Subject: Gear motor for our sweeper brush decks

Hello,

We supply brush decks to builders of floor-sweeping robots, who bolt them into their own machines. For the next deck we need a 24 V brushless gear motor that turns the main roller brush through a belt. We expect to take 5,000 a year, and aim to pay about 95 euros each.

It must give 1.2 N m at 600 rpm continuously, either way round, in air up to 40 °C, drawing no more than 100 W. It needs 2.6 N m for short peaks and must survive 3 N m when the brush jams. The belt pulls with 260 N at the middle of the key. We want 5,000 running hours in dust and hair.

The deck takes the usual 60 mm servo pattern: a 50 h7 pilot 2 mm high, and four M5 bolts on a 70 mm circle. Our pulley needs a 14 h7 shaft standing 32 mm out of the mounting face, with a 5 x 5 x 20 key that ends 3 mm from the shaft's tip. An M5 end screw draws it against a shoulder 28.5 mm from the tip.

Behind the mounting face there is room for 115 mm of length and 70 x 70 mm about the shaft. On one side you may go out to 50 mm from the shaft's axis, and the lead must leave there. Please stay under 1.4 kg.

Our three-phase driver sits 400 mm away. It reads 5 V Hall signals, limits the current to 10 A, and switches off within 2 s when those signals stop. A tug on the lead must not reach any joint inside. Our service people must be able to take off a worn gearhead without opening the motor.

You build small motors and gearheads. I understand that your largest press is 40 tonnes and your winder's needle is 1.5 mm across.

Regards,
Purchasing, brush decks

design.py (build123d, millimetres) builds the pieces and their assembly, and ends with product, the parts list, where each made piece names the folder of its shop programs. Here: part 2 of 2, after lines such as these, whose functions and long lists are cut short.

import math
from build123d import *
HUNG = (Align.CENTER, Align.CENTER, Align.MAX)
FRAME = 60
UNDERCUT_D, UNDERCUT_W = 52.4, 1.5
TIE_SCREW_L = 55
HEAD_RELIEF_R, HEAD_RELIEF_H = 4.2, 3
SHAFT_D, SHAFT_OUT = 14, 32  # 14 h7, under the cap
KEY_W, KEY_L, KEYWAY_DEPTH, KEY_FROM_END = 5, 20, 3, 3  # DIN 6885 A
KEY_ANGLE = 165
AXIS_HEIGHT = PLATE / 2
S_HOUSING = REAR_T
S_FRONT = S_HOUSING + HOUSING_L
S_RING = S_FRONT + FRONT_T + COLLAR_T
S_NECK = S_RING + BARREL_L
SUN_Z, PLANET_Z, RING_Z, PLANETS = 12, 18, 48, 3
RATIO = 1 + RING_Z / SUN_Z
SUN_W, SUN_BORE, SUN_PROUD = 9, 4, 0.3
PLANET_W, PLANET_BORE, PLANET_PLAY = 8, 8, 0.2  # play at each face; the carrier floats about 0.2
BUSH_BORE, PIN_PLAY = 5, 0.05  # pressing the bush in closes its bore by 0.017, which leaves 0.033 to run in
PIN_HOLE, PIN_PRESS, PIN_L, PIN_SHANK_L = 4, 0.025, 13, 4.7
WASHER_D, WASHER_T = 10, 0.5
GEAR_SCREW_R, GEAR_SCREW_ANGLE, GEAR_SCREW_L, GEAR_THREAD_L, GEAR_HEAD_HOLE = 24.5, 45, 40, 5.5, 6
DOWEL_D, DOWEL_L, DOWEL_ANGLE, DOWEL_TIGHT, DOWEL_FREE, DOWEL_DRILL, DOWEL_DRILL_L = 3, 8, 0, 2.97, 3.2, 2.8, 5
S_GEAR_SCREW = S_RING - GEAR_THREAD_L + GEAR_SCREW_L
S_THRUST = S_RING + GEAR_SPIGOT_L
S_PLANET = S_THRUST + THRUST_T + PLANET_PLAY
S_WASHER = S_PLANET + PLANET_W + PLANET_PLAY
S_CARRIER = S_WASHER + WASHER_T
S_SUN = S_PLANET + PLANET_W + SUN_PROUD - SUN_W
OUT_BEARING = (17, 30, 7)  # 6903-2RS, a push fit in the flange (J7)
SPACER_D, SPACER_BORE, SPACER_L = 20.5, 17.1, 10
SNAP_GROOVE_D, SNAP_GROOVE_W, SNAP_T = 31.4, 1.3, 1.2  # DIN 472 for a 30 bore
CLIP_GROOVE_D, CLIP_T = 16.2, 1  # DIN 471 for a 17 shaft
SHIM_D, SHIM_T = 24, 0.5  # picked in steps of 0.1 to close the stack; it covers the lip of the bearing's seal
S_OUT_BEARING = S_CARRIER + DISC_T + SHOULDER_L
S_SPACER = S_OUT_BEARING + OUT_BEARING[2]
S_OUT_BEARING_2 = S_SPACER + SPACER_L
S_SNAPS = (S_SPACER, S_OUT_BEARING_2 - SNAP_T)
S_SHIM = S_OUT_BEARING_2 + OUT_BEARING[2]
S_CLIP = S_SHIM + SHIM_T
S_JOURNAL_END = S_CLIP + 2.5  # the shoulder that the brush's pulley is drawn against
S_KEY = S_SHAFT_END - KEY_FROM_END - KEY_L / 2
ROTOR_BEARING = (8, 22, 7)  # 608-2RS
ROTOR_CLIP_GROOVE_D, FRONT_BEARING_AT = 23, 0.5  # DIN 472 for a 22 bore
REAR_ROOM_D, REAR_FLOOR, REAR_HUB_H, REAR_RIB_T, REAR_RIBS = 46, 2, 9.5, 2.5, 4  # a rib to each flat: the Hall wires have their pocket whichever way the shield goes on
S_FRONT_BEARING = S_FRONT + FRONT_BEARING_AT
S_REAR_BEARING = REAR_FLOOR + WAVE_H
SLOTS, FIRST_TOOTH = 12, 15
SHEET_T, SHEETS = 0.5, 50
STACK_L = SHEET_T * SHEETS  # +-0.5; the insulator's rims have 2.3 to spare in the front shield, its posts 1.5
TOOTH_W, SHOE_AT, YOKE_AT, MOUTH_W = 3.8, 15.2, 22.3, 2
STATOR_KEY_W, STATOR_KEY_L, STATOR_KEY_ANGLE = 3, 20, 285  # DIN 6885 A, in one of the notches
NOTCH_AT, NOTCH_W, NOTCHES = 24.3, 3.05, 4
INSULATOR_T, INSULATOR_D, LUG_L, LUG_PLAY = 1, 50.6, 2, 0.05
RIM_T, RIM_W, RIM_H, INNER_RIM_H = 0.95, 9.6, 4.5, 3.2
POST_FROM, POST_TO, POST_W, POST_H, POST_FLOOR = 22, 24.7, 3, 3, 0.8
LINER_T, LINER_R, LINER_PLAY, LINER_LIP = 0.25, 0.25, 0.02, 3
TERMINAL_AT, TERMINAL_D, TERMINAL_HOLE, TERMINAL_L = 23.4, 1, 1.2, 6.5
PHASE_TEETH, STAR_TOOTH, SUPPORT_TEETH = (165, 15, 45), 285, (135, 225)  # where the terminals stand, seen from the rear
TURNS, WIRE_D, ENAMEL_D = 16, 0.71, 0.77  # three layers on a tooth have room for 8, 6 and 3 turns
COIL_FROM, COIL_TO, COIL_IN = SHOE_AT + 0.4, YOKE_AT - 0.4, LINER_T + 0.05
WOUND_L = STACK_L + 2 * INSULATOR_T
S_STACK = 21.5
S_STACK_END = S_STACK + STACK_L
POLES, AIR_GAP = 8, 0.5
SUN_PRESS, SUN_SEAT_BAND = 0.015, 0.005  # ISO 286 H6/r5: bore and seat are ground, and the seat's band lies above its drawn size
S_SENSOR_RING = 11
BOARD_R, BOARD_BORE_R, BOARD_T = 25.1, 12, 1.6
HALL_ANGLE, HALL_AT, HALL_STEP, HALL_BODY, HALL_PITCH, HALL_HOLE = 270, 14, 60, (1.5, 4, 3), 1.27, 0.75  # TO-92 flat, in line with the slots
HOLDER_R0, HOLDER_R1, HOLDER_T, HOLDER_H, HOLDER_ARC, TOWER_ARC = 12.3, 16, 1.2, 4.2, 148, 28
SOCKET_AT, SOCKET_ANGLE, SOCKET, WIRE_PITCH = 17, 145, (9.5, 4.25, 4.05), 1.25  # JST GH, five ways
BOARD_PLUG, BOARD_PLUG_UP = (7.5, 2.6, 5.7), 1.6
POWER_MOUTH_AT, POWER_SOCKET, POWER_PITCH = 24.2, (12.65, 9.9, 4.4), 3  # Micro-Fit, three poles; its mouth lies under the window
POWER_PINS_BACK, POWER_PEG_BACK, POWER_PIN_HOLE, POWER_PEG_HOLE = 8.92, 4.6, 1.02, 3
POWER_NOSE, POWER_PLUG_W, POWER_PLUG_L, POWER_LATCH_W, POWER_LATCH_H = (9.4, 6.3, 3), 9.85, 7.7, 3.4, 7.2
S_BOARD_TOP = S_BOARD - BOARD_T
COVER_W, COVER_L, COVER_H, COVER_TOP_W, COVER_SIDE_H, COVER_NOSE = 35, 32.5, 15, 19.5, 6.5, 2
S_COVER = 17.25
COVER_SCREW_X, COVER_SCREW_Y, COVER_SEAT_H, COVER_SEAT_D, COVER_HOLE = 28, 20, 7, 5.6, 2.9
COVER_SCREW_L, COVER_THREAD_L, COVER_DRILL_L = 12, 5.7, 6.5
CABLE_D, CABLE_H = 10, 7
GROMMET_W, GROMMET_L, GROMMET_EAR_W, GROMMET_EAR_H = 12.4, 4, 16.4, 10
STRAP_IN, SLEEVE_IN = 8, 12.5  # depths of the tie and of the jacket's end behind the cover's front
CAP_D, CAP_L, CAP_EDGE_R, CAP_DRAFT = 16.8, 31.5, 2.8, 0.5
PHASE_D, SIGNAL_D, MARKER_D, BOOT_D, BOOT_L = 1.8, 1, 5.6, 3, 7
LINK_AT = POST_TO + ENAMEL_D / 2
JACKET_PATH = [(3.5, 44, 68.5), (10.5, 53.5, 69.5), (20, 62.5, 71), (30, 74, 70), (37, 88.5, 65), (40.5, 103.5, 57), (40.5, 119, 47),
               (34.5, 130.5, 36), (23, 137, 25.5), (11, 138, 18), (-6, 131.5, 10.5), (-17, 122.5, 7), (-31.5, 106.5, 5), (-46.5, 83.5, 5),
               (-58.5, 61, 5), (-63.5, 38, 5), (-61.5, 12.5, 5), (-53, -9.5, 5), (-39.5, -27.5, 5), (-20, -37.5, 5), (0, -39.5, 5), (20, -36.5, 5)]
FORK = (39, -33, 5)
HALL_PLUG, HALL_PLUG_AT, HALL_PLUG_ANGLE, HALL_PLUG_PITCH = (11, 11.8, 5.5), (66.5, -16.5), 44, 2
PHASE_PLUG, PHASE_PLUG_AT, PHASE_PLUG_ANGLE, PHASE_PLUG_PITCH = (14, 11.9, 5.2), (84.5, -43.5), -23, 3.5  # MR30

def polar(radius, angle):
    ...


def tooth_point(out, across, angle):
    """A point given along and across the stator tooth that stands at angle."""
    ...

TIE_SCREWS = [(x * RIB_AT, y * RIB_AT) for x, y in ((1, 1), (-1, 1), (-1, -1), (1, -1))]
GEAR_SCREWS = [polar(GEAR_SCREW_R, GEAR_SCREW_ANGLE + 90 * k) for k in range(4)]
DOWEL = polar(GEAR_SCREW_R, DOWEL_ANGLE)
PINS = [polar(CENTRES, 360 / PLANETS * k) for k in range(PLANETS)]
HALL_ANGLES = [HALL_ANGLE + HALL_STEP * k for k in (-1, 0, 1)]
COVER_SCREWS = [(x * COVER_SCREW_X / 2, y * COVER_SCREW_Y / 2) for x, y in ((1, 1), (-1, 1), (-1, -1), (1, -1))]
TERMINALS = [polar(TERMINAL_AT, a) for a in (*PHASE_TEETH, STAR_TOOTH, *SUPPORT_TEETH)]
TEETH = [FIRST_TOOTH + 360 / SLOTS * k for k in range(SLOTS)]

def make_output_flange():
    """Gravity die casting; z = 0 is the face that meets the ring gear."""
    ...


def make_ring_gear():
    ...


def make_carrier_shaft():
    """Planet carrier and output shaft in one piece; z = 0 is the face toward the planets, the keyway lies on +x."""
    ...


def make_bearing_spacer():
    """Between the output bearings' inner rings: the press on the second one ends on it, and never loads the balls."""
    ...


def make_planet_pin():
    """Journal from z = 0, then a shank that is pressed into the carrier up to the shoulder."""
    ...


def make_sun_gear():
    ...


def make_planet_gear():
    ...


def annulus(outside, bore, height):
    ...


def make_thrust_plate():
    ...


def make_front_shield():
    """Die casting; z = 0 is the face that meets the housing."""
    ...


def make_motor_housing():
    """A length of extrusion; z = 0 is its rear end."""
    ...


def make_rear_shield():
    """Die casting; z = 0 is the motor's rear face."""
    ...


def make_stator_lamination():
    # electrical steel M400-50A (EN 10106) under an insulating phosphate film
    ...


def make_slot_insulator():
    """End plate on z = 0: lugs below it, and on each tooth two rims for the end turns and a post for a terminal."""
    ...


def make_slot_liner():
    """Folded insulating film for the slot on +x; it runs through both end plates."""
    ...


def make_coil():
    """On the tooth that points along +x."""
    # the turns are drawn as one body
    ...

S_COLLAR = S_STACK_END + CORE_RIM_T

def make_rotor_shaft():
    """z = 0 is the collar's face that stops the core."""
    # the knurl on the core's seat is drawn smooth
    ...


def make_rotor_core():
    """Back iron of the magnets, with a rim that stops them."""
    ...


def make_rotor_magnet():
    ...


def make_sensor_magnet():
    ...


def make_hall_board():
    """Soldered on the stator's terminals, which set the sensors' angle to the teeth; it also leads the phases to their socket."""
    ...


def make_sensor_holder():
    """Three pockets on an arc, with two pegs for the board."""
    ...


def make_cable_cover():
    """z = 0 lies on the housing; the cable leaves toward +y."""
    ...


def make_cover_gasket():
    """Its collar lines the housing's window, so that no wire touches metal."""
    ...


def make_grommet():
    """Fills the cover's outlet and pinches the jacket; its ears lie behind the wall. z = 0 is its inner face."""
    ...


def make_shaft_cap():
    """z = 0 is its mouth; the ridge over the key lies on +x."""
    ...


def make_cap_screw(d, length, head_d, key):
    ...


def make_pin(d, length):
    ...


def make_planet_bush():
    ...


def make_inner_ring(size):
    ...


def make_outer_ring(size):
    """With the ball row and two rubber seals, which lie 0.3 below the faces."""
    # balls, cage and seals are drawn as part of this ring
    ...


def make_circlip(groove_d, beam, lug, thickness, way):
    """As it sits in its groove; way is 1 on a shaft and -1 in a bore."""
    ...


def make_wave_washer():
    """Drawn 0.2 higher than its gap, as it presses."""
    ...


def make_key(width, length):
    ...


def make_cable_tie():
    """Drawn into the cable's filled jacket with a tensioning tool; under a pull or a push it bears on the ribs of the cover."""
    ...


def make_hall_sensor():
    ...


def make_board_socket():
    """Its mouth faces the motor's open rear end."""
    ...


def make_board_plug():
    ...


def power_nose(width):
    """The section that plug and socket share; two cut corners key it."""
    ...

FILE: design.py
def make_winding_socket():
    """It stands on z = 0 with its mouth at y = 0, facing +y."""
    with BuildPart() as socket:
        Box(*POWER_SOCKET, align=(Align.CENTER, Align.MAX, Align.MIN))
        chamfer(socket.edges().filter_by(Axis.Z).group_by(Axis.Y)[-1], 1)
        extrude(power_nose(POWER_NOSE[0] - 0.04), POWER_NOSE[1], dir=(0, -1, 0), mode=Mode.SUBTRACT)
        with Locations((0, -POWER_PINS_BACK)), GridLocations(POWER_PITCH, 0, 3, 1):
            Box(0.64, 0.64, BOARD_T + 1.2, align=HUNG)
        with Locations((0, -POWER_PEG_BACK)):
            Cylinder(POWER_PEG_HOLE / 2 - 0.05, BOARD_T + 1, align=HUNG)
    return socket.part


def make_winding_plug():
    """Its grip and the tail of its latch stand out of the housing's window."""
    height = POWER_SOCKET[2]
    with BuildPart() as plug:
        Box(POWER_PLUG_W, POWER_PLUG_L, height, align=(Align.CENTER, Align.MIN, Align.MIN))
        extrude(power_nose(POWER_NOSE[0]), POWER_NOSE[1], dir=(0, -1, 0))
        with BuildSketch(Plane.YZ):  # latch
            with Locations((1, height)):
                Rectangle(1.2, POWER_LATCH_H - height, align=(Align.MIN, Align.MIN))
            with Locations((POWER_PLUG_L, POWER_LATCH_H)):
                Rectangle(POWER_PLUG_L + POWER_PEG_BACK, 1.1, align=(Align.MAX, Align.MAX))
        extrude(amount=POWER_LATCH_W / 2, both=True)
    return plug.part


def make_hall_plug():
    """The wires enter at x = 0."""
    length, width, height = HALL_PLUG
    with BuildPart() as plug:
        Box(length, width, height, align=(Align.MIN, Align.CENTER, Align.MIN))
        Box(2.5, width + 1.5, height, align=(Align.MIN, Align.CENTER, Align.MIN))
        with BuildSketch(Plane.XZ):  # catch
            Polygon((5, height), (9, height), (6, height + 1.2), (5, height + 1.2), align=None)
        extrude(amount=1.5, both=True)
        with Locations((length, 0, height / 2)), GridLocations(0, HALL_PLUG_PITCH, 1, 5):
            Box(10, 1.3, 2.4, mode=Mode.SUBTRACT)
    return plug.part


def make_phase_plug():
    """The wires are soldered on at x = 0."""
    length, width, height = PHASE_PLUG
    with BuildPart() as plug:
        with BuildSketch(Plane.YZ) as body:
            Rectangle(width, height, align=(Align.CENTER, Align.MIN))
            chamfer(body.vertices().group_by(Axis.Y)[-1], 1.2)
        extrude(amount=length)
        with BuildSketch(Plane.YZ.offset(length)):
            with Locations((0, height / 2)), GridLocations(PHASE_PLUG_PITCH, 0, 3, 1):
                Circle(1)
        extrude(amount=-length / 2, mode=Mode.SUBTRACT)
    return plug.part


# ======== Places

AXIS = Plane(origin=(0, 0, AXIS_HEIGHT), x_dir=(-1, 0, 0), z_dir=(0, 1, 0)).location
ON_TOP = Pos(0, S_COVER, AXIS_HEIGHT + FRAME / 2)
FLIP = Rot(0, 180, 0)
FRONT, REAR, UP = [0, 1, 0], [0, -1, 0], [0, 0, 1]


def at(station, place=(0, 0), turn=0):
    """On the main axis at a station, turned about it, then moved off it."""
    return AXIS * Rot(0, 0, turn) * Pos(*place, station)


def on_board(height=0, place=(0, 0), turn=0):
    """At a height over the Hall board's rear face, in its own coordinates."""
    return at(S_BOARD_TOP) * FLIP * Rot(0, 0, turn) * Pos(*place, height)


def spot(station, place=(0, 0), turn=0):
    return [round(v, 3) for v in at(station, place, turn).position]


def heading(angle):
    """The direction square to the main axis at this angle."""
    x, y = polar(1, angle)
    return [round(-x, 4), 0, round(y, 4)]


def copies(name, count):
    return [f"{name}-{k + 1}" for k in range(count)]


def cable(d, finish, points):
    return {"d": d, "finish": finish, "through": [["frame", *point] for point in points]}


def inside(station, place, way=(0, 0), forward=0):
    """A wire's point in the motor and its direction; place and way as seen from the rear."""
    return [[round(place[0], 3), round(station, 3), round(AXIS_HEIGHT + place[1], 3)], [round(v, 4) for v in Vector(way[0], forward, way[1]).normalized()]]


def link(start, end, over, station):
    """Magnet wire round the outside of an insulator's posts, at station. It comes over the post at the angle start, and leaves over that at end."""
    hand, steps = math.copysign(1, end - start), math.ceil(abs(end - start) / 30)
    angles = [start + 10 * hand + (end - start - 20 * hand) * k / steps for k in range(steps + 1)]
    return [inside(over, polar(COIL_TO, start), polar(1, start + 20 * hand)), *[inside(station, polar(LINK_AT, a), polar(1, a + 90 * hand)) for a in angles],
            inside(over, polar(COIL_TO, end), polar(1, end + 180 - 20 * hand))]


def star_link(hand, station):
    """From a phase's last coil out over its post, and taut along the outside of two rims to the star terminal, clear of the housing's narrower rear bore."""
    tooth, out, bend = STAR_TOOTH - hand * 360 / SLOTS, YOKE_AT + RIM_T + ENAMEL_D / 2, 3 * ENAMEL_D
    # each point: along and across a tooth, that tooth's angle, and the wire's angle to it
    run = [(out - bend + polar(bend, a)[1], POST_W / 2 - polar(bend, a)[0], tooth, a) for a in (10, 50, 90)]
    run += [(out, RIM_W / 2 - ENAMEL_D / 2, tooth, 90), (out, ENAMEL_D / 2 - RIM_W / 2, STAR_TOOTH, 90), (out, -TERMINAL_D / 2, STAR_TOOTH, 90)]
    return [inside(station, tooth_point(u, hand * v, a), polar(1, a + hand * turn)) for u, v, a, turn in run]


def winding_wires():
    """Each phase starts on its terminal, runs through four coils that are linked at the front end, and ends on the star terminal."""
    front, rear, wires = S_STACK_END + POST_H + ENAMEL_D / 2, S_STACK - POST_H - ENAMEL_D / 2, []
    for level, (first, step) in enumerate(zip(PHASE_TEETH, (-90, 90, 90))):
        wires += [link(first + step * k, first + step * (k + 1), front, front - ENAMEL_D * level) for k in range(3)]
    for tooth in (*PHASE_TEETH, STAR_TOOTH):
        wires.append([inside(rear, polar(r, tooth), polar(1, tooth)) for r in (COIL_TO - 1, TERMINAL_AT - TERMINAL_D / 2)])
    wires += [star_link(hand, rear) for hand in (-1, 1)]
    return [cable(ENAMEL_D, "copper", wire) for wire in wires]


def signal_wire(k, end):
    """From way k of the board plug, over an arch in the rear shield, through the window beside the winding plug's latch, to the jacket's end."""
    top, flat = S_BOARD_TOP - BOARD_PLUG_UP - BOARD_PLUG[2], FRAME / 2
    x, station, crest = -4.7 - 1.05 * k, S_BOARD_TOP - POWER_SOCKET[2] - 1.4, SOCKET_ANGLE - 14 + 4 * k
    return [inside(top, tooth_point(SOCKET_AT, WIRE_PITCH * k, SOCKET_ANGLE), forward=-1), inside(top - 5, polar(19 + 1.1 * k, crest), polar(1, crest - 75)),
            inside(station, (x, flat - 4.5), (0, 1)), inside(station, (x, flat + 4), (0, 1)),
            inside(station + 6, (x + 2.4, flat + CABLE_H + 2.6), (0.5, 0), 1), inside(end, (-1.05 * k, flat + CABLE_H + 2.2), forward=1)]


def phase_wire(k, end):
    """From pole k of the winding plug, by a quarter circle of three diameters, to the jacket's end."""
    station, top, bend = S_BOARD_TOP - POWER_SOCKET[2] / 2, POWER_MOUTH_AT + POWER_PLUG_L, 3 * PHASE_D
    arc = [inside(station + bend - polar(bend, a)[0], ((POWER_PITCH - a / 120) * k, top + polar(bend, a)[1]), (0, polar(1, a)[0]), polar(1, a)[1]) for a in (0, 45, 90)]
    return [*arc, inside(end, ((PHASE_D + 0.4) * k, top + bend), forward=1)]


def harness():
    jacket_z, outlet = AXIS_HEIGHT + FRAME / 2 + CABLE_H, S_COVER + COVER_L / 2
    inner_end = outlet - SLEEVE_IN
    path = [(0, outlet + 1, jacket_z), *JACKET_PATH, FORK]
    ways = [list((Vector(c) - Vector(a)).normalized()) for a, c in zip(path, path[2:])]
    run = [[[0, inner_end, jacket_z], FRONT], [list(path[0]), FRONT], *[[list(p), w] for p, w in zip(JACKET_PATH, ways)]]
    # the heat-shrink laps the jacket's end, and necks down on the two leads
    jacket_end = [[JACKET_PATH[-1][0] + 9, JACKET_PATH[-1][1] + 1.7, 5], ways[-1]]
    lap = [[[x, y, z + 0.4], way] for (x, y, z), way in (run[-1], jacket_end)]
    cables = [cable(CABLE_D, "#2b2e2e rubber", [*run, jacket_end]), cable(CABLE_D + 0.8, "black rubber", lap), cable(CABLE_D - 1.5, "black rubber", [jacket_end, [list(FORK), ways[-1]]])]

    hall_marker = [[[38, -31.5, 5], [0.93, 0.37, 0]], [[60, -22, 3.5], [0.9, 0.43, 0]]]
    phase_marker = [[[38, -34.8, 4.5], [1, -0.05, 0]], [[67.5, -37.4, 3], [1, -0.12, 0]]]
    cables += [cable(MARKER_D, "white plastic", marker) for marker in (hall_marker, phase_marker)]

    hall_plug, phase_plug = Pos(HALL_PLUG_AT) * Rot(0, 0, HALL_PLUG_ANGLE), Pos(PHASE_PLUG_AT) * Rot(0, 0, PHASE_PLUG_ANGLE)
    for k, colour in zip(range(-2, 3), ("red", "black", "yellow", "green", "blue")):
        cables.append(cable(SIGNAL_D, f"{colour} plastic", signal_wire(k, inner_end)))
        start = (Pos(hall_marker[1][0]) * Rot(0, 0, 25) * Pos(0, SIGNAL_D * k)).position
        end = (hall_plug * Pos(0, HALL_PLUG_PITCH * k, HALL_PLUG[2] / 2)).position
        cables.append(cable(SIGNAL_D, f"{colour} plastic", [[list(start), hall_marker[1][1]], [list(end), [*polar(1, HALL_PLUG_ANGLE), 0]]]))
    for k, colour in zip((-1, 0, 1), ("white", "grey", "black")):
        cables.append(cable(PHASE_D, f"{colour} plastic", phase_wire(k, inner_end)))
        start = (Pos(phase_marker[1][0]) * Pos(0, PHASE_D * k)).position
        boot, end = [[list((phase_plug * Pos(x, PHASE_PLUG_PITCH * k, PHASE_PLUG[2] / 2)).position), [*polar(1, PHASE_PLUG_ANGLE), 0]] for x in (-BOOT_L, 0)]
        cables += [cable(PHASE_D, f"{colour} plastic", [[list(start), phase_marker[1][1]], boot, end]), cable(BOOT_D, "#3a3d3d rubber", [boot, end])]
    return cables + winding_wires()


if __name__ == "__main__":
    lamination, insulator, coil, magnet = make_stator_lamination(), make_slot_insulator(), make_coil(), make_rotor_magnet()
    planet, planet_pin, dowel, terminal = make_planet_gear(), make_planet_pin(), make_pin(DOWEL_D, DOWEL_L), make_pin(TERMINAL_D, TERMINAL_L)
    bush, washer = make_planet_bush(), annulus(WASHER_D, BUSH_BORE + 0.05, WASHER_T)
    out_inner, out_outer = make_inner_ring(OUT_BEARING), make_outer_ring(OUT_BEARING)
    rotor_inner, rotor_outer = make_inner_ring(ROTOR_BEARING), make_outer_ring(ROTOR_BEARING)
    gear_screw, tie_screw = make_cap_screw(3, GEAR_SCREW_L, 5.5, 2.5), make_cap_screw(3, TIE_SCREW_L, 5.5, 2.5)
    cover_screw, sensor = make_cap_screw(2.5, COVER_SCREW_L, 4.5, 2), make_hall_sensor()
    liner, snap_ring = make_slot_liner(), make_circlip(SNAP_GROOVE_D, 3, 4.8, SNAP_T, -1)

    assembly = Compound(children=[
        at(S_NECK) * make_output_flange(),  # Output flange-1
        at(S_RING) * make_ring_gear(),  # Ring gear-1
        at(S_FRONT) * make_front_shield(),  # Front shield-1
        at(S_HOUSING) * make_motor_housing(),  # Motor housing-1
        at(0) * make_rear_shield(),  # Rear shield-1
        at(S_THRUST) * make_thrust_plate(),  # Thrust plate-1
        *[at(s - DOWEL_L / 2, DOWEL) * dowel for s in (S_NECK, S_RING)],  # Dowel
        *[at(S_GEAR_SCREW, p) * gear_screw for p in GEAR_SCREWS],  # Gearhead screw
        *[at(HEAD_RELIEF_H, p) * FLIP * tie_screw for p in TIE_SCREWS],  # Tie screw
        at(S_CARRIER, turn=KEY_ANGLE) * make_carrier_shaft(),  # Carrier shaft-1
        *[at(S_CARRIER + PIN_SHANK_L - PIN_L, p, KEY_ANGLE) * planet_pin for p in PINS],  # Planet pin
        *[at(S_WASHER, p, KEY_ANGLE) * washer for p in PINS],  # Thrust washer
        *[at(S_PLANET, p, KEY_ANGLE) * bush for p in PINS],  # Planet bush
        *[at(S_PLANET, p, KEY_ANGLE) * planet for p in PINS],  # Planet gear
        *[at(s) * out_inner for s in (S_OUT_BEARING, S_OUT_BEARING_2)],  # Output bearing inner ring
        *[at(s) * out_outer for s in (S_OUT_BEARING, S_OUT_BEARING_2)],  # Output bearing outer ring
        at(S_SPACER) * make_bearing_spacer(),  # Bearing spacer-1
        *[at(s, turn=90) * snap_ring for s in S_SNAPS],  # Bore circlip
        at(S_SHIM) * annulus(SHIM_D, OUT_BEARING[0] + 0.1, SHIM_T),  # Shim-1
        at(S_CLIP, turn=90) * make_circlip(CLIP_GROOVE_D, 2.3, 3.8, CLIP_T, 1),  # Shaft circlip-1
        at(S_KEY, (SHAFT_D / 2 - KEYWAY_DEPTH, 0), KEY_ANGLE) * make_key(KEY_W, KEY_L),  # Key-1
        at(S_JOURNAL_END, turn=KEY_ANGLE) * make_shaft_cap(),  # Shaft cap-1
        at(S_COLLAR) * make_rotor_shaft(),  # Rotor shaft-1
        at(S_STACK) * make_rotor_core(),  # Rotor core-1
        *[at(S_STACK, turn=360 / POLES * k) * magnet for k in range(POLES)],  # Rotor magnet
        at(S_SENSOR_RING) * make_sensor_magnet(),  # Sensor magnet-1
        at(S_SUN, turn=KEY_ANGLE + 180 / SUN_Z) * make_sun_gear(),  # Sun gear-1
        *[at(s) * rotor_inner for s in (S_FRONT_BEARING, S_REAR_BEARING)],  # Rotor bearing inner ring
        *[at(s) * rotor_outer for s in (S_FRONT_BEARING, S_REAR_BEARING)],  # Rotor bearing outer ring
        at(S_FRONT_BEARING - CLIP_T, turn=90) * make_circlip(ROTOR_CLIP_GROOVE_D, 2.5, 4.2, CLIP_T, -1),  # Rotor circlip-1
        at(REAR_FLOOR) * make_wave_washer(),  # Wave washer-1
        *[at(S_STACK + SHEET_T * k) * lamination for k in range(SHEETS)],  # Stator lamination
        at(S_STACK + STACK_L / 2, (NOTCH_AT, 0), STATOR_KEY_ANGLE) * make_key(STATOR_KEY_W, STATOR_KEY_L),  # Stator key-1
        at(S_STACK, turn=2 * FIRST_TOOTH) * FLIP * insulator,  # Slot insulator-1
        at(S_STACK_END) * insulator,  # Slot insulator-2
        *[at(S_STACK - INSULATOR_T, turn=a - FIRST_TOOTH) * liner for a in TEETH],  # Slot liner
        *[at(S_STACK + STACK_L / 2, turn=a) * coil for a in TEETH],  # Coil
        *[on_board(POST_FLOOR - RIM_H - BOARD_T, p) * terminal for p in TERMINALS],  # Phase terminal
        on_board(-BOARD_T) * make_hall_board(),  # Hall board-1
        on_board() * make_sensor_holder(),  # Sensor holder-1
        *[on_board(HOLDER_T, (HALL_AT, 0), a) * sensor for a in HALL_ANGLES],  # Hall sensor
        on_board(0, (0, SOCKET_AT), SOCKET_ANGLE - 90) * make_board_socket(),  # Board socket-1
        on_board(BOARD_PLUG_UP, (0, -SOCKET_AT), SOCKET_ANGLE + 90) * make_board_plug(),  # Board plug-1
        on_board(0, (0, POWER_MOUTH_AT)) * make_winding_socket(),  # Winding socket-1
        on_board(0, (0, POWER_MOUTH_AT)) * make_winding_plug(),  # Winding plug-1
        ON_TOP * make_cover_gasket(),  # Cover gasket-1
        ON_TOP * Pos(0, COVER_L / 2 - GROMMET_L, 0) * Rot(-90, 0, 180) * make_grommet(),  # Grommet-1
        ON_TOP * Pos(0, COVER_L / 2 - STRAP_IN, CABLE_H) * Rot(-90, 0, 0) * make_cable_tie(),  # Cable tie-1
        ON_TOP * make_cable_cover(),  # Cable cover-1
        *[ON_TOP * Pos(x, y, COVER_SEAT_H) * cover_screw for x, y in COVER_SCREWS],  # Cover screw
        Pos(HALL_PLUG_AT) * Rot(0, 0, HALL_PLUG_ANGLE) * make_hall_plug(),  # Hall plug-1
        Pos(PHASE_PLUG_AT) * Rot(0, 0, PHASE_PLUG_ANGLE) * make_phase_plug(),  # Phase plug-1
    ])

    def made(name, material, finish, **more):
        return {name: {"folder": name.lower().replace(" ", "_"), "material": material, "finish": finish, **more}}

    def bought(what, material, finish, **more):
        return {"bought": what, "material": material, "finish": finish, **more}

    def put(names, way, travel):
        return {"put": [names] if isinstance(names, str) else names, "from": way, "travel": travel}

    def bearing(kind, k):
        return [f"{kind} bearing inner ring-{k}", f"{kind} bearing outer ring-{k}"]

    sheets, coils, magnets = copies("Stator lamination", SHEETS), copies("Coil", SLOTS), copies("Rotor magnet", POLES)
    planets, pins, bushes = copies("Planet gear", PLANETS), copies("Planet pin", PLANETS), copies("Planet bush", PLANETS)
    sensors, terminals, washers = copies("Hall sensor", 3), copies("Phase terminal", len(TERMINALS)), copies("Thrust washer", PLANETS)
    liners = copies("Slot liner", SLOTS)

    product = {
        "name": "Brushless planetary gear motor, 60 mm frame, 24 V, 5:1",
        "yearly": 5000,
        "pieces": {
            **made("Output flange", "aluminium A356", "aluminium"),
            **made("Ring gear", "alloy steel 42CrMo4", "nickel"),
            **made("Carrier shaft", "alloy steel 42CrMo4", "steel"),
            **made("Bearing spacer", "free-cutting steel 11SMnPb30", "steel"),
            **made("Planet gear", "case-hardening steel 16MnCr5", "steel"),
            **made("Planet pin", "bearing steel 100Cr6", "steel"),
            **made("Sun gear", "case-hardening steel 16MnCr5", "steel"),
            **made("Thrust plate", "spring steel", "steel"),
            **made("Front shield", "aluminium A380", "black paint"),
            **made("Motor housing", "aluminium 6063-T6", "black paint"),
            **made("Rear shield", "aluminium A380", "black paint"),
            **made("Stator lamination", "electrical steel M400-50A", "steel"),
            **made("Slot insulator", "PA6-GF30", "black plastic"),
            **made("Rotor shaft", "alloy steel 42CrMo4", "steel"),
            **made("Rotor core", "free-cutting steel 11SMnPb30", "steel"),
            **made("Hall board", "FR4", "green plastic"),
            **made("Sensor holder", "PA6-GF30", "white plastic"),
            **made("Cable cover", "PA6-GF30", "#303333 plastic"),
            **made("Cover gasket", "rubber NBR", "black rubber"),
            **made("Grommet", "rubber NBR", "black rubber"),
            **made("Shaft cap", "LDPE", "#e0d648 plastic", flexible=True),  # its thin wall gives at the ribs
            "Gearhead screw": {"bought": f"ISO4762 M3x{GEAR_SCREW_L}"},
            "Tie screw": {"bought": f"ISO4762 M3x{TIE_SCREW_L}", "finish": "blackened steel"},
            "Cover screw": {"bought": f"ISO4762 M2.5x{COVER_SCREW_L}", "finish": "blackened steel"},
            "Dowel": {"bought": f"ISO2338 {DOWEL_D}x{DOWEL_L}"},
            # all four bearings are the rubber-sealed 2RS kind
            "Output bearing inner ring": {"bought": "BEARING 6903"},
            "Output bearing outer ring": {"bought": "BEARING 6903"},
            "Rotor bearing inner ring": {"bought": "BEARING 608"},
            "Rotor bearing outer ring": {"bought": "BEARING 608"},
            "Planet bush": bought("oil-filled sintered bronze bush ISO 2795 5 x 8 x 8", "sintered bronze", "bronze", grams=1.6),
            "Thrust washer": bought("hardened shim washer DIN 988 5 x 10 x 0.5", "spring steel", "steel", grams=0.23),
            "Shim": bought("shim washer DIN 988 17 x 24 x 0.5", "spring steel", "steel", grams=0.9),
            "Bore circlip": bought("circlip DIN 472 30 x 1.2", "spring steel", "blackened steel", grams=2, flexible=True),
            "Rotor circlip": bought("circlip DIN 472 22 x 1", "spring steel", "blackened steel", grams=1.1, flexible=True),
            "Shaft circlip": bought("circlip DIN 471 17 x 1", "spring steel", "blackened steel", grams=0.8, flexible=True),
            "Wave washer": bought("wave spring washer 17.5 x 21.5 x 0.25 for a 608 bearing, 1.8 high when free", "spring steel", "blackened steel", grams=0.25, flexible=True),
            "Key": bought("parallel key DIN 6885 A 5 x 5 x 20", "steel C45", "steel", grams=3.7),
            "Stator key": bought("parallel key DIN 6885 A 3 x 3 x 20", "steel C45", "steel", grams=1.4),
            "Rotor magnet": bought("crowned arc magnet NdFeB N38SH, R11 x R8, 2.45 thick, 25 long, 37 degrees", "NdFeB", "nickel", grams=3.4),
            "Sensor magnet": bought("bonded NdFeB ring magnet 22 x 10 x 3.5 with a D bore, eight poles", "NdFeB", "dark grey plastic", grams=6.3),
            # only strip and wire are bought: the winding line cuts and creases the liners as they go in, and winds the coils in place
            "Slot liner": bought(f"slot insulation NMN, aramid paper on polyester film, class F, strip {LINER_T} x {WOUND_L:g} from the roll", "PET", "white plastic", grams=0.17),
            "Coil": bought(f"enamelled copper wire {WIRE_D} mm, class 180, {TURNS} turns", "copper", "copper", grams=3.9),
            "Phase terminal": bought("tinned brass terminal pin 1 x 6.5, 10 A", "brass C260", "tin", grams=0.04),
            "Hall sensor": bought("Hall latch SS41F, TO-92 flat, 5 V", "epoxy", "black plastic", grams=0.1),
            "Board socket": bought("socket JST GH BM05B-GHS-TBT, five ways", "PA6-GF30", "white plastic", grams=0.2),
            "Board plug": bought("plug JST GH GHR-05V-S, five ways", "PBT-GF30", "white plastic", grams=0.1),
            "Winding socket": bought("right-angle socket Micro-Fit+ 3.0, three poles, 12.5 A", "PA6-GF30", "black plastic", grams=0.9),
            "Winding plug": bought("latching crimp plug Micro-Fit+ 3.0, three poles, 12.5 A", "PA6", "black plastic", grams=0.8),
            "Cable tie": bought("cable tie 100 x 2.5, 80 N, heat stabilised", "PA6", "black plastic", grams=0.15),
            "Hall plug": bought("latching crimp plug, five ways at 2 mm, 3 A", "PA6", "black plastic", grams=1),
            "Phase plug": bought("plug MR30, three poles, 15 A", "PA6", "#e09a2c plastic", grams=2),
        },
        "bodies": {
            "frame": ["Output flange-1"],
            "carrier": ["Carrier shaft-1", *pins, *washers, *copies("Output bearing inner ring", 2), "Bearing spacer-1", "Shim-1", "Shaft circlip-1", "Key-1"],
            "rotor": ["Rotor shaft-1", "Rotor core-1", *magnets, "Sensor magnet-1", "Sun gear-1", *copies("Rotor bearing inner ring", 2)],
            **{f"planet {k + 1}": [planets[k], bushes[k]] for k in range(PLANETS)},
            "cap": ["Shaft cap-1"],
        },
        "joins": [
            ["Dowel-1", "Output flange-1", "press"], ["Dowel-2", "Front shield-1", "press"],
            *[[pin, "Carrier shaft-1", "press"] for pin in pins], *[[b, p, "press"] for b, p in zip(bushes, planets)],
            *[[ring, "Carrier shaft-1", "press"] for ring in copies("Output bearing inner ring", 2)],
            *[[ring, "Rotor shaft-1", "press"] for ring in copies("Rotor bearing inner ring", 2)],
            *[[ring, "Output flange-1", "snap"] for ring in copies("Bore circlip", 2)], ["Rotor circlip-1", "Front shield-1", "snap"],
            ["Shaft circlip-1", "Carrier shaft-1", "snap"], ["Key-1", "Carrier shaft-1", "press"],
            # a fixture on the shaft's flat spaces the magnets, in line with the sensor magnet's poles
            ["Rotor core-1", "Rotor shaft-1", "press"], ["Sun gear-1", "Rotor shaft-1", "press"], ["Sensor magnet-1", "Rotor shaft-1", "glue"],
            *[[m, "Rotor core-1", "glue"] for m in magnets],
            # the sheets are bonded with epoxy as they are stacked; the warm housing is shrunk on the stack, and the key clocks it
            *[[a, b, "glue"] for a, b in zip(sheets, sheets[1:])], ["Stator key-1", sheets[SHEETS // 2], "glue"],
            *[[s, "Motor housing-1", "press"] for s in sheets[round(UNDERCUT_W / SHEET_T):]],
            # the terminals are set in epoxy, and the wound stator is varnished
            ["Slot insulator-1", sheets[0], "glue"], ["Slot insulator-2", sheets[-1], "glue"],
            *[[c, i, "glue"] for c in coils for i in copies("Slot insulator", 2)], *[[film, c, "glue"] for film, c in zip(liners, coils)],
            *[[t, "Slot insulator-1", "glue"] for t in terminals],
            ["Sensor holder-1", "Hall board-1", "glue"], *[[s, "Sensor holder-1", "glue"] for s in sensors],
            *[[s, "Hall board-1", "solder"] for s in [*sensors, *terminals, "Board socket-1", "Winding socket-1"]],
            # both plugs latch, and their catches are not drawn
            ["Board plug-1", "Board socket-1", "press"], ["Winding plug-1", "Winding socket-1", "press"],
            # all twelve screws are set with medium threadlocker, which is not listed as a join
        ],
        "joints": [
            {"name": "output", "type": "hinge", "on": "frame", "moves": "carrier", "at": spot(S_SPACER + SPACER_L / 2), "axis": FRONT},
            {"name": "rotor", "type": "hinge", "on": "frame", "moves": "rotor", "at": spot(S_STACK + STACK_L / 2), "axis": FRONT},
            *[{"name": f"planet {k + 1}", "type": "hinge", "on": "carrier", "moves": f"planet {k + 1}", "at": spot(S_PLANET + PLANET_W / 2, PINS[k], KEY_ANGLE), "axis": FRONT} for k in range(PLANETS)],
            {"name": "cap", "type": "slide", "on": "carrier", "moves": "cap", "at": spot(S_KEY), "axis": FRONT, "range": [0, CAP_L + 10], "loose": True},
        ],
        "couples": [
            *[{"follows": f"planet {k + 1}", "drive": "output", "ratio": -RING_Z / PLANET_Z, "between": [planets[k], "Ring gear-1"]} for k in range(PLANETS)],
            {"follows": "rotor", "drive": "output", "ratio": RATIO, "between": ["Sun gear-1", "Planet gear-1"]},
        ],

        # 0.15 mWb a tooth give 0.063 N m/A; less 0.4 A for iron and seals: 4.4 A rated and 10 A peak, through 5:1 at 96 %
        "drives": [{"joint": "output", "by": [sheets[SHEETS // 2], "Rotor magnet-1"], "rated": 1.2, "peak": 2.6, "speed": 3600, "brake": False}],
        # Supply: 24 V from the sweeper's battery, through its three-phase driver, which limits the current to 10 A and is cut by its stop button.
        # A jammed brush stops the Hall signals, and that driver must then switch off within 2 s, in which 10 A warm the winding (0.38 ohm) by 10 K.
        # Motor: phases U, V, W, 4.4 A rated, by three 18 AWG cores from the phase plug (15 A) to the winding plug (12.5 A),
        # and by the board's 2 oz copper to the terminals; star-connected coils.
        # Hall board: 5 V, 25 mA from the same driver; 5 V, ground and signals A, B, C by five 26 AWG cores from the Hall plug to the board plug.
        # The lead is one cable whose jacket is extruded solid round its eight cores, so that what grips the jacket holds them too.
        # The cores are drawn only where they are out of it
        "cables": harness(),
        "order": [
            {"group": "board", "steps": [
                {"put": ["Hall board-1"]}, put(["Board socket-1", "Winding socket-1"], REAR, 10), put("Sensor holder-1", REAR, 10), put(sensors, REAR, 12)]},
            # the winding's ends and the board are soldered to the terminals on the bench, before the stator is housed
            {"group": "stator", "steps": [
                {"put": sheets[:1]}, *[put(s, FRONT, 10) for s in sheets[1:]],
                put("Slot insulator-1", REAR, 10), put("Slot insulator-2", FRONT, 10), put(liners, FRONT, 35), put(terminals, REAR, 10),
                {"put": coils, "in_place": "wound"}, put("@board", REAR, 10), put("Stator key-1", heading(STATOR_KEY_ANGLE), 10)]},
            {"group": "housing", "steps": [{"put": ["Motor housing-1"]}, put("@stator", FRONT, 50)]},
            {"group": "rotor", "steps": [
                {"put": ["Rotor shaft-1"]}, put("Rotor core-1", REAR, 50), put(magnets, REAR, 50), put("Sensor magnet-1", REAR, 20), put(bearing("Rotor", 2), REAR, 15)]},
            {"group": "rear", "steps": [{"put": ["Rear shield-1"]}, put("Wave washer-1", FRONT, 15)]},
            # the motor is finished and run on its own, before it meets the gearhead
            {"group": "motor", "steps": [
                {"put": ["Front shield-1"]}, put("Dowel-2", FRONT, 10), put(bearing("Rotor", 1), REAR, 15), put("Rotor circlip-1", REAR, 10),
                # a sleeve backs the inner ring as the rotor is pressed in, and the shaft's rear end is backed for the sun
                put("@rotor", REAR, 30), put("Sun gear-1", FRONT, 20),
                # the shaft is held at both ends, and the housing slides down two rods that stand in the tie screws' threads
                put("@housing", REAR, 60),
                # the board plug is passed through the window and pushed home from the open rear end
                put("Cover gasket-1", UP, 10), put("Board plug-1", REAR, 15), put("Winding plug-1", UP, 20), put("@rear", REAR, 25), put(copies("Tie screw", 4), REAR, 65),
                # the grommet comes threaded on the lead
                put("Grommet-1", UP, 15), put("Cable tie-1", UP, 15), put("Cable cover-1", UP, 25), put(copies("Cover screw", 4), UP, 20)]},
            {"group": "carrier", "steps": [{"put": ["Carrier shaft-1"]}, put(pins, REAR, 15), put(bearing("Output", 1), FRONT, 60), put("Bearing spacer-1", FRONT, 55)]},
            *[{"group": f"planet {k + 1}", "steps": [{"put": [planets[k]]}, put(bushes[k], REAR, 15)]} for k in range(PLANETS)],
            {"put": ["Output flange-1"]}, put("Dowel-1", REAR, 15), put("Bore circlip-1", REAR, 15), put("Bore circlip-2", FRONT, 15),
            put("@carrier", REAR, 60), put(bearing("Output", 2), FRONT, 45), put("Shim-1", FRONT, 40), put("Shaft circlip-1", FRONT, 40),
            # 4 g of synthetic grease go in with the gears; it is not drawn
            put(washers, REAR, 20), *[put(f"@planet {k + 1}", REAR, 20) for k in range(PLANETS)],
            put("Ring gear-1", REAR, 30), put("Thrust plate-1", REAR, 10), put("@motor", REAR, 20), put(copies("Gearhead screw", 4), FRONT, 50),
            put(["Hall plug-1", "Phase plug-1"], UP, 10), put("Key-1", heading(KEY_ANGLE), 10), put("Shaft cap-1", FRONT, 40),
        ],
        "show": [{"move": {"cap": CAP_L + 10}, "seconds": 1}, {"move": {"output": 720}, "seconds": 3, "steady": True}, {"move": {"output": 360}, "seconds": 2, "steady": True}],
        "stands": False, "mounted": ["Output flange-1"], "part_of": "floor-sweeping robot's brush deck",
        "carries": [{"on": ["Carrier shaft-1"], "newtons": 260}],  # pull of the brush's belt
        # the sun is driven by its press fit alone
        "tolerances": {
            "Rotor shaft": {"features": [{"at": [0, 0, S_SUN + SUN_W / 2 - S_COLLAR], "d": SUN_BORE + SUN_PRESS, "size": [0, SUN_SEAT_BAND]}]},
            "Sun gear": {"features": [{"at": [0, 0, SUN_W / 2], "d": SUN_BORE, "size": "H6"}]},
        },
        "spec": {
            "grams": 1200,
            "volts": 24, "watts": 100,
            "mates": [["Output flange-1", "PCD 70"], ["Carrier shaft-1", "M5"]],
            "loads": [{"joint": "output", "newton_metres": 3}],  # a brush that jams
        },
    }
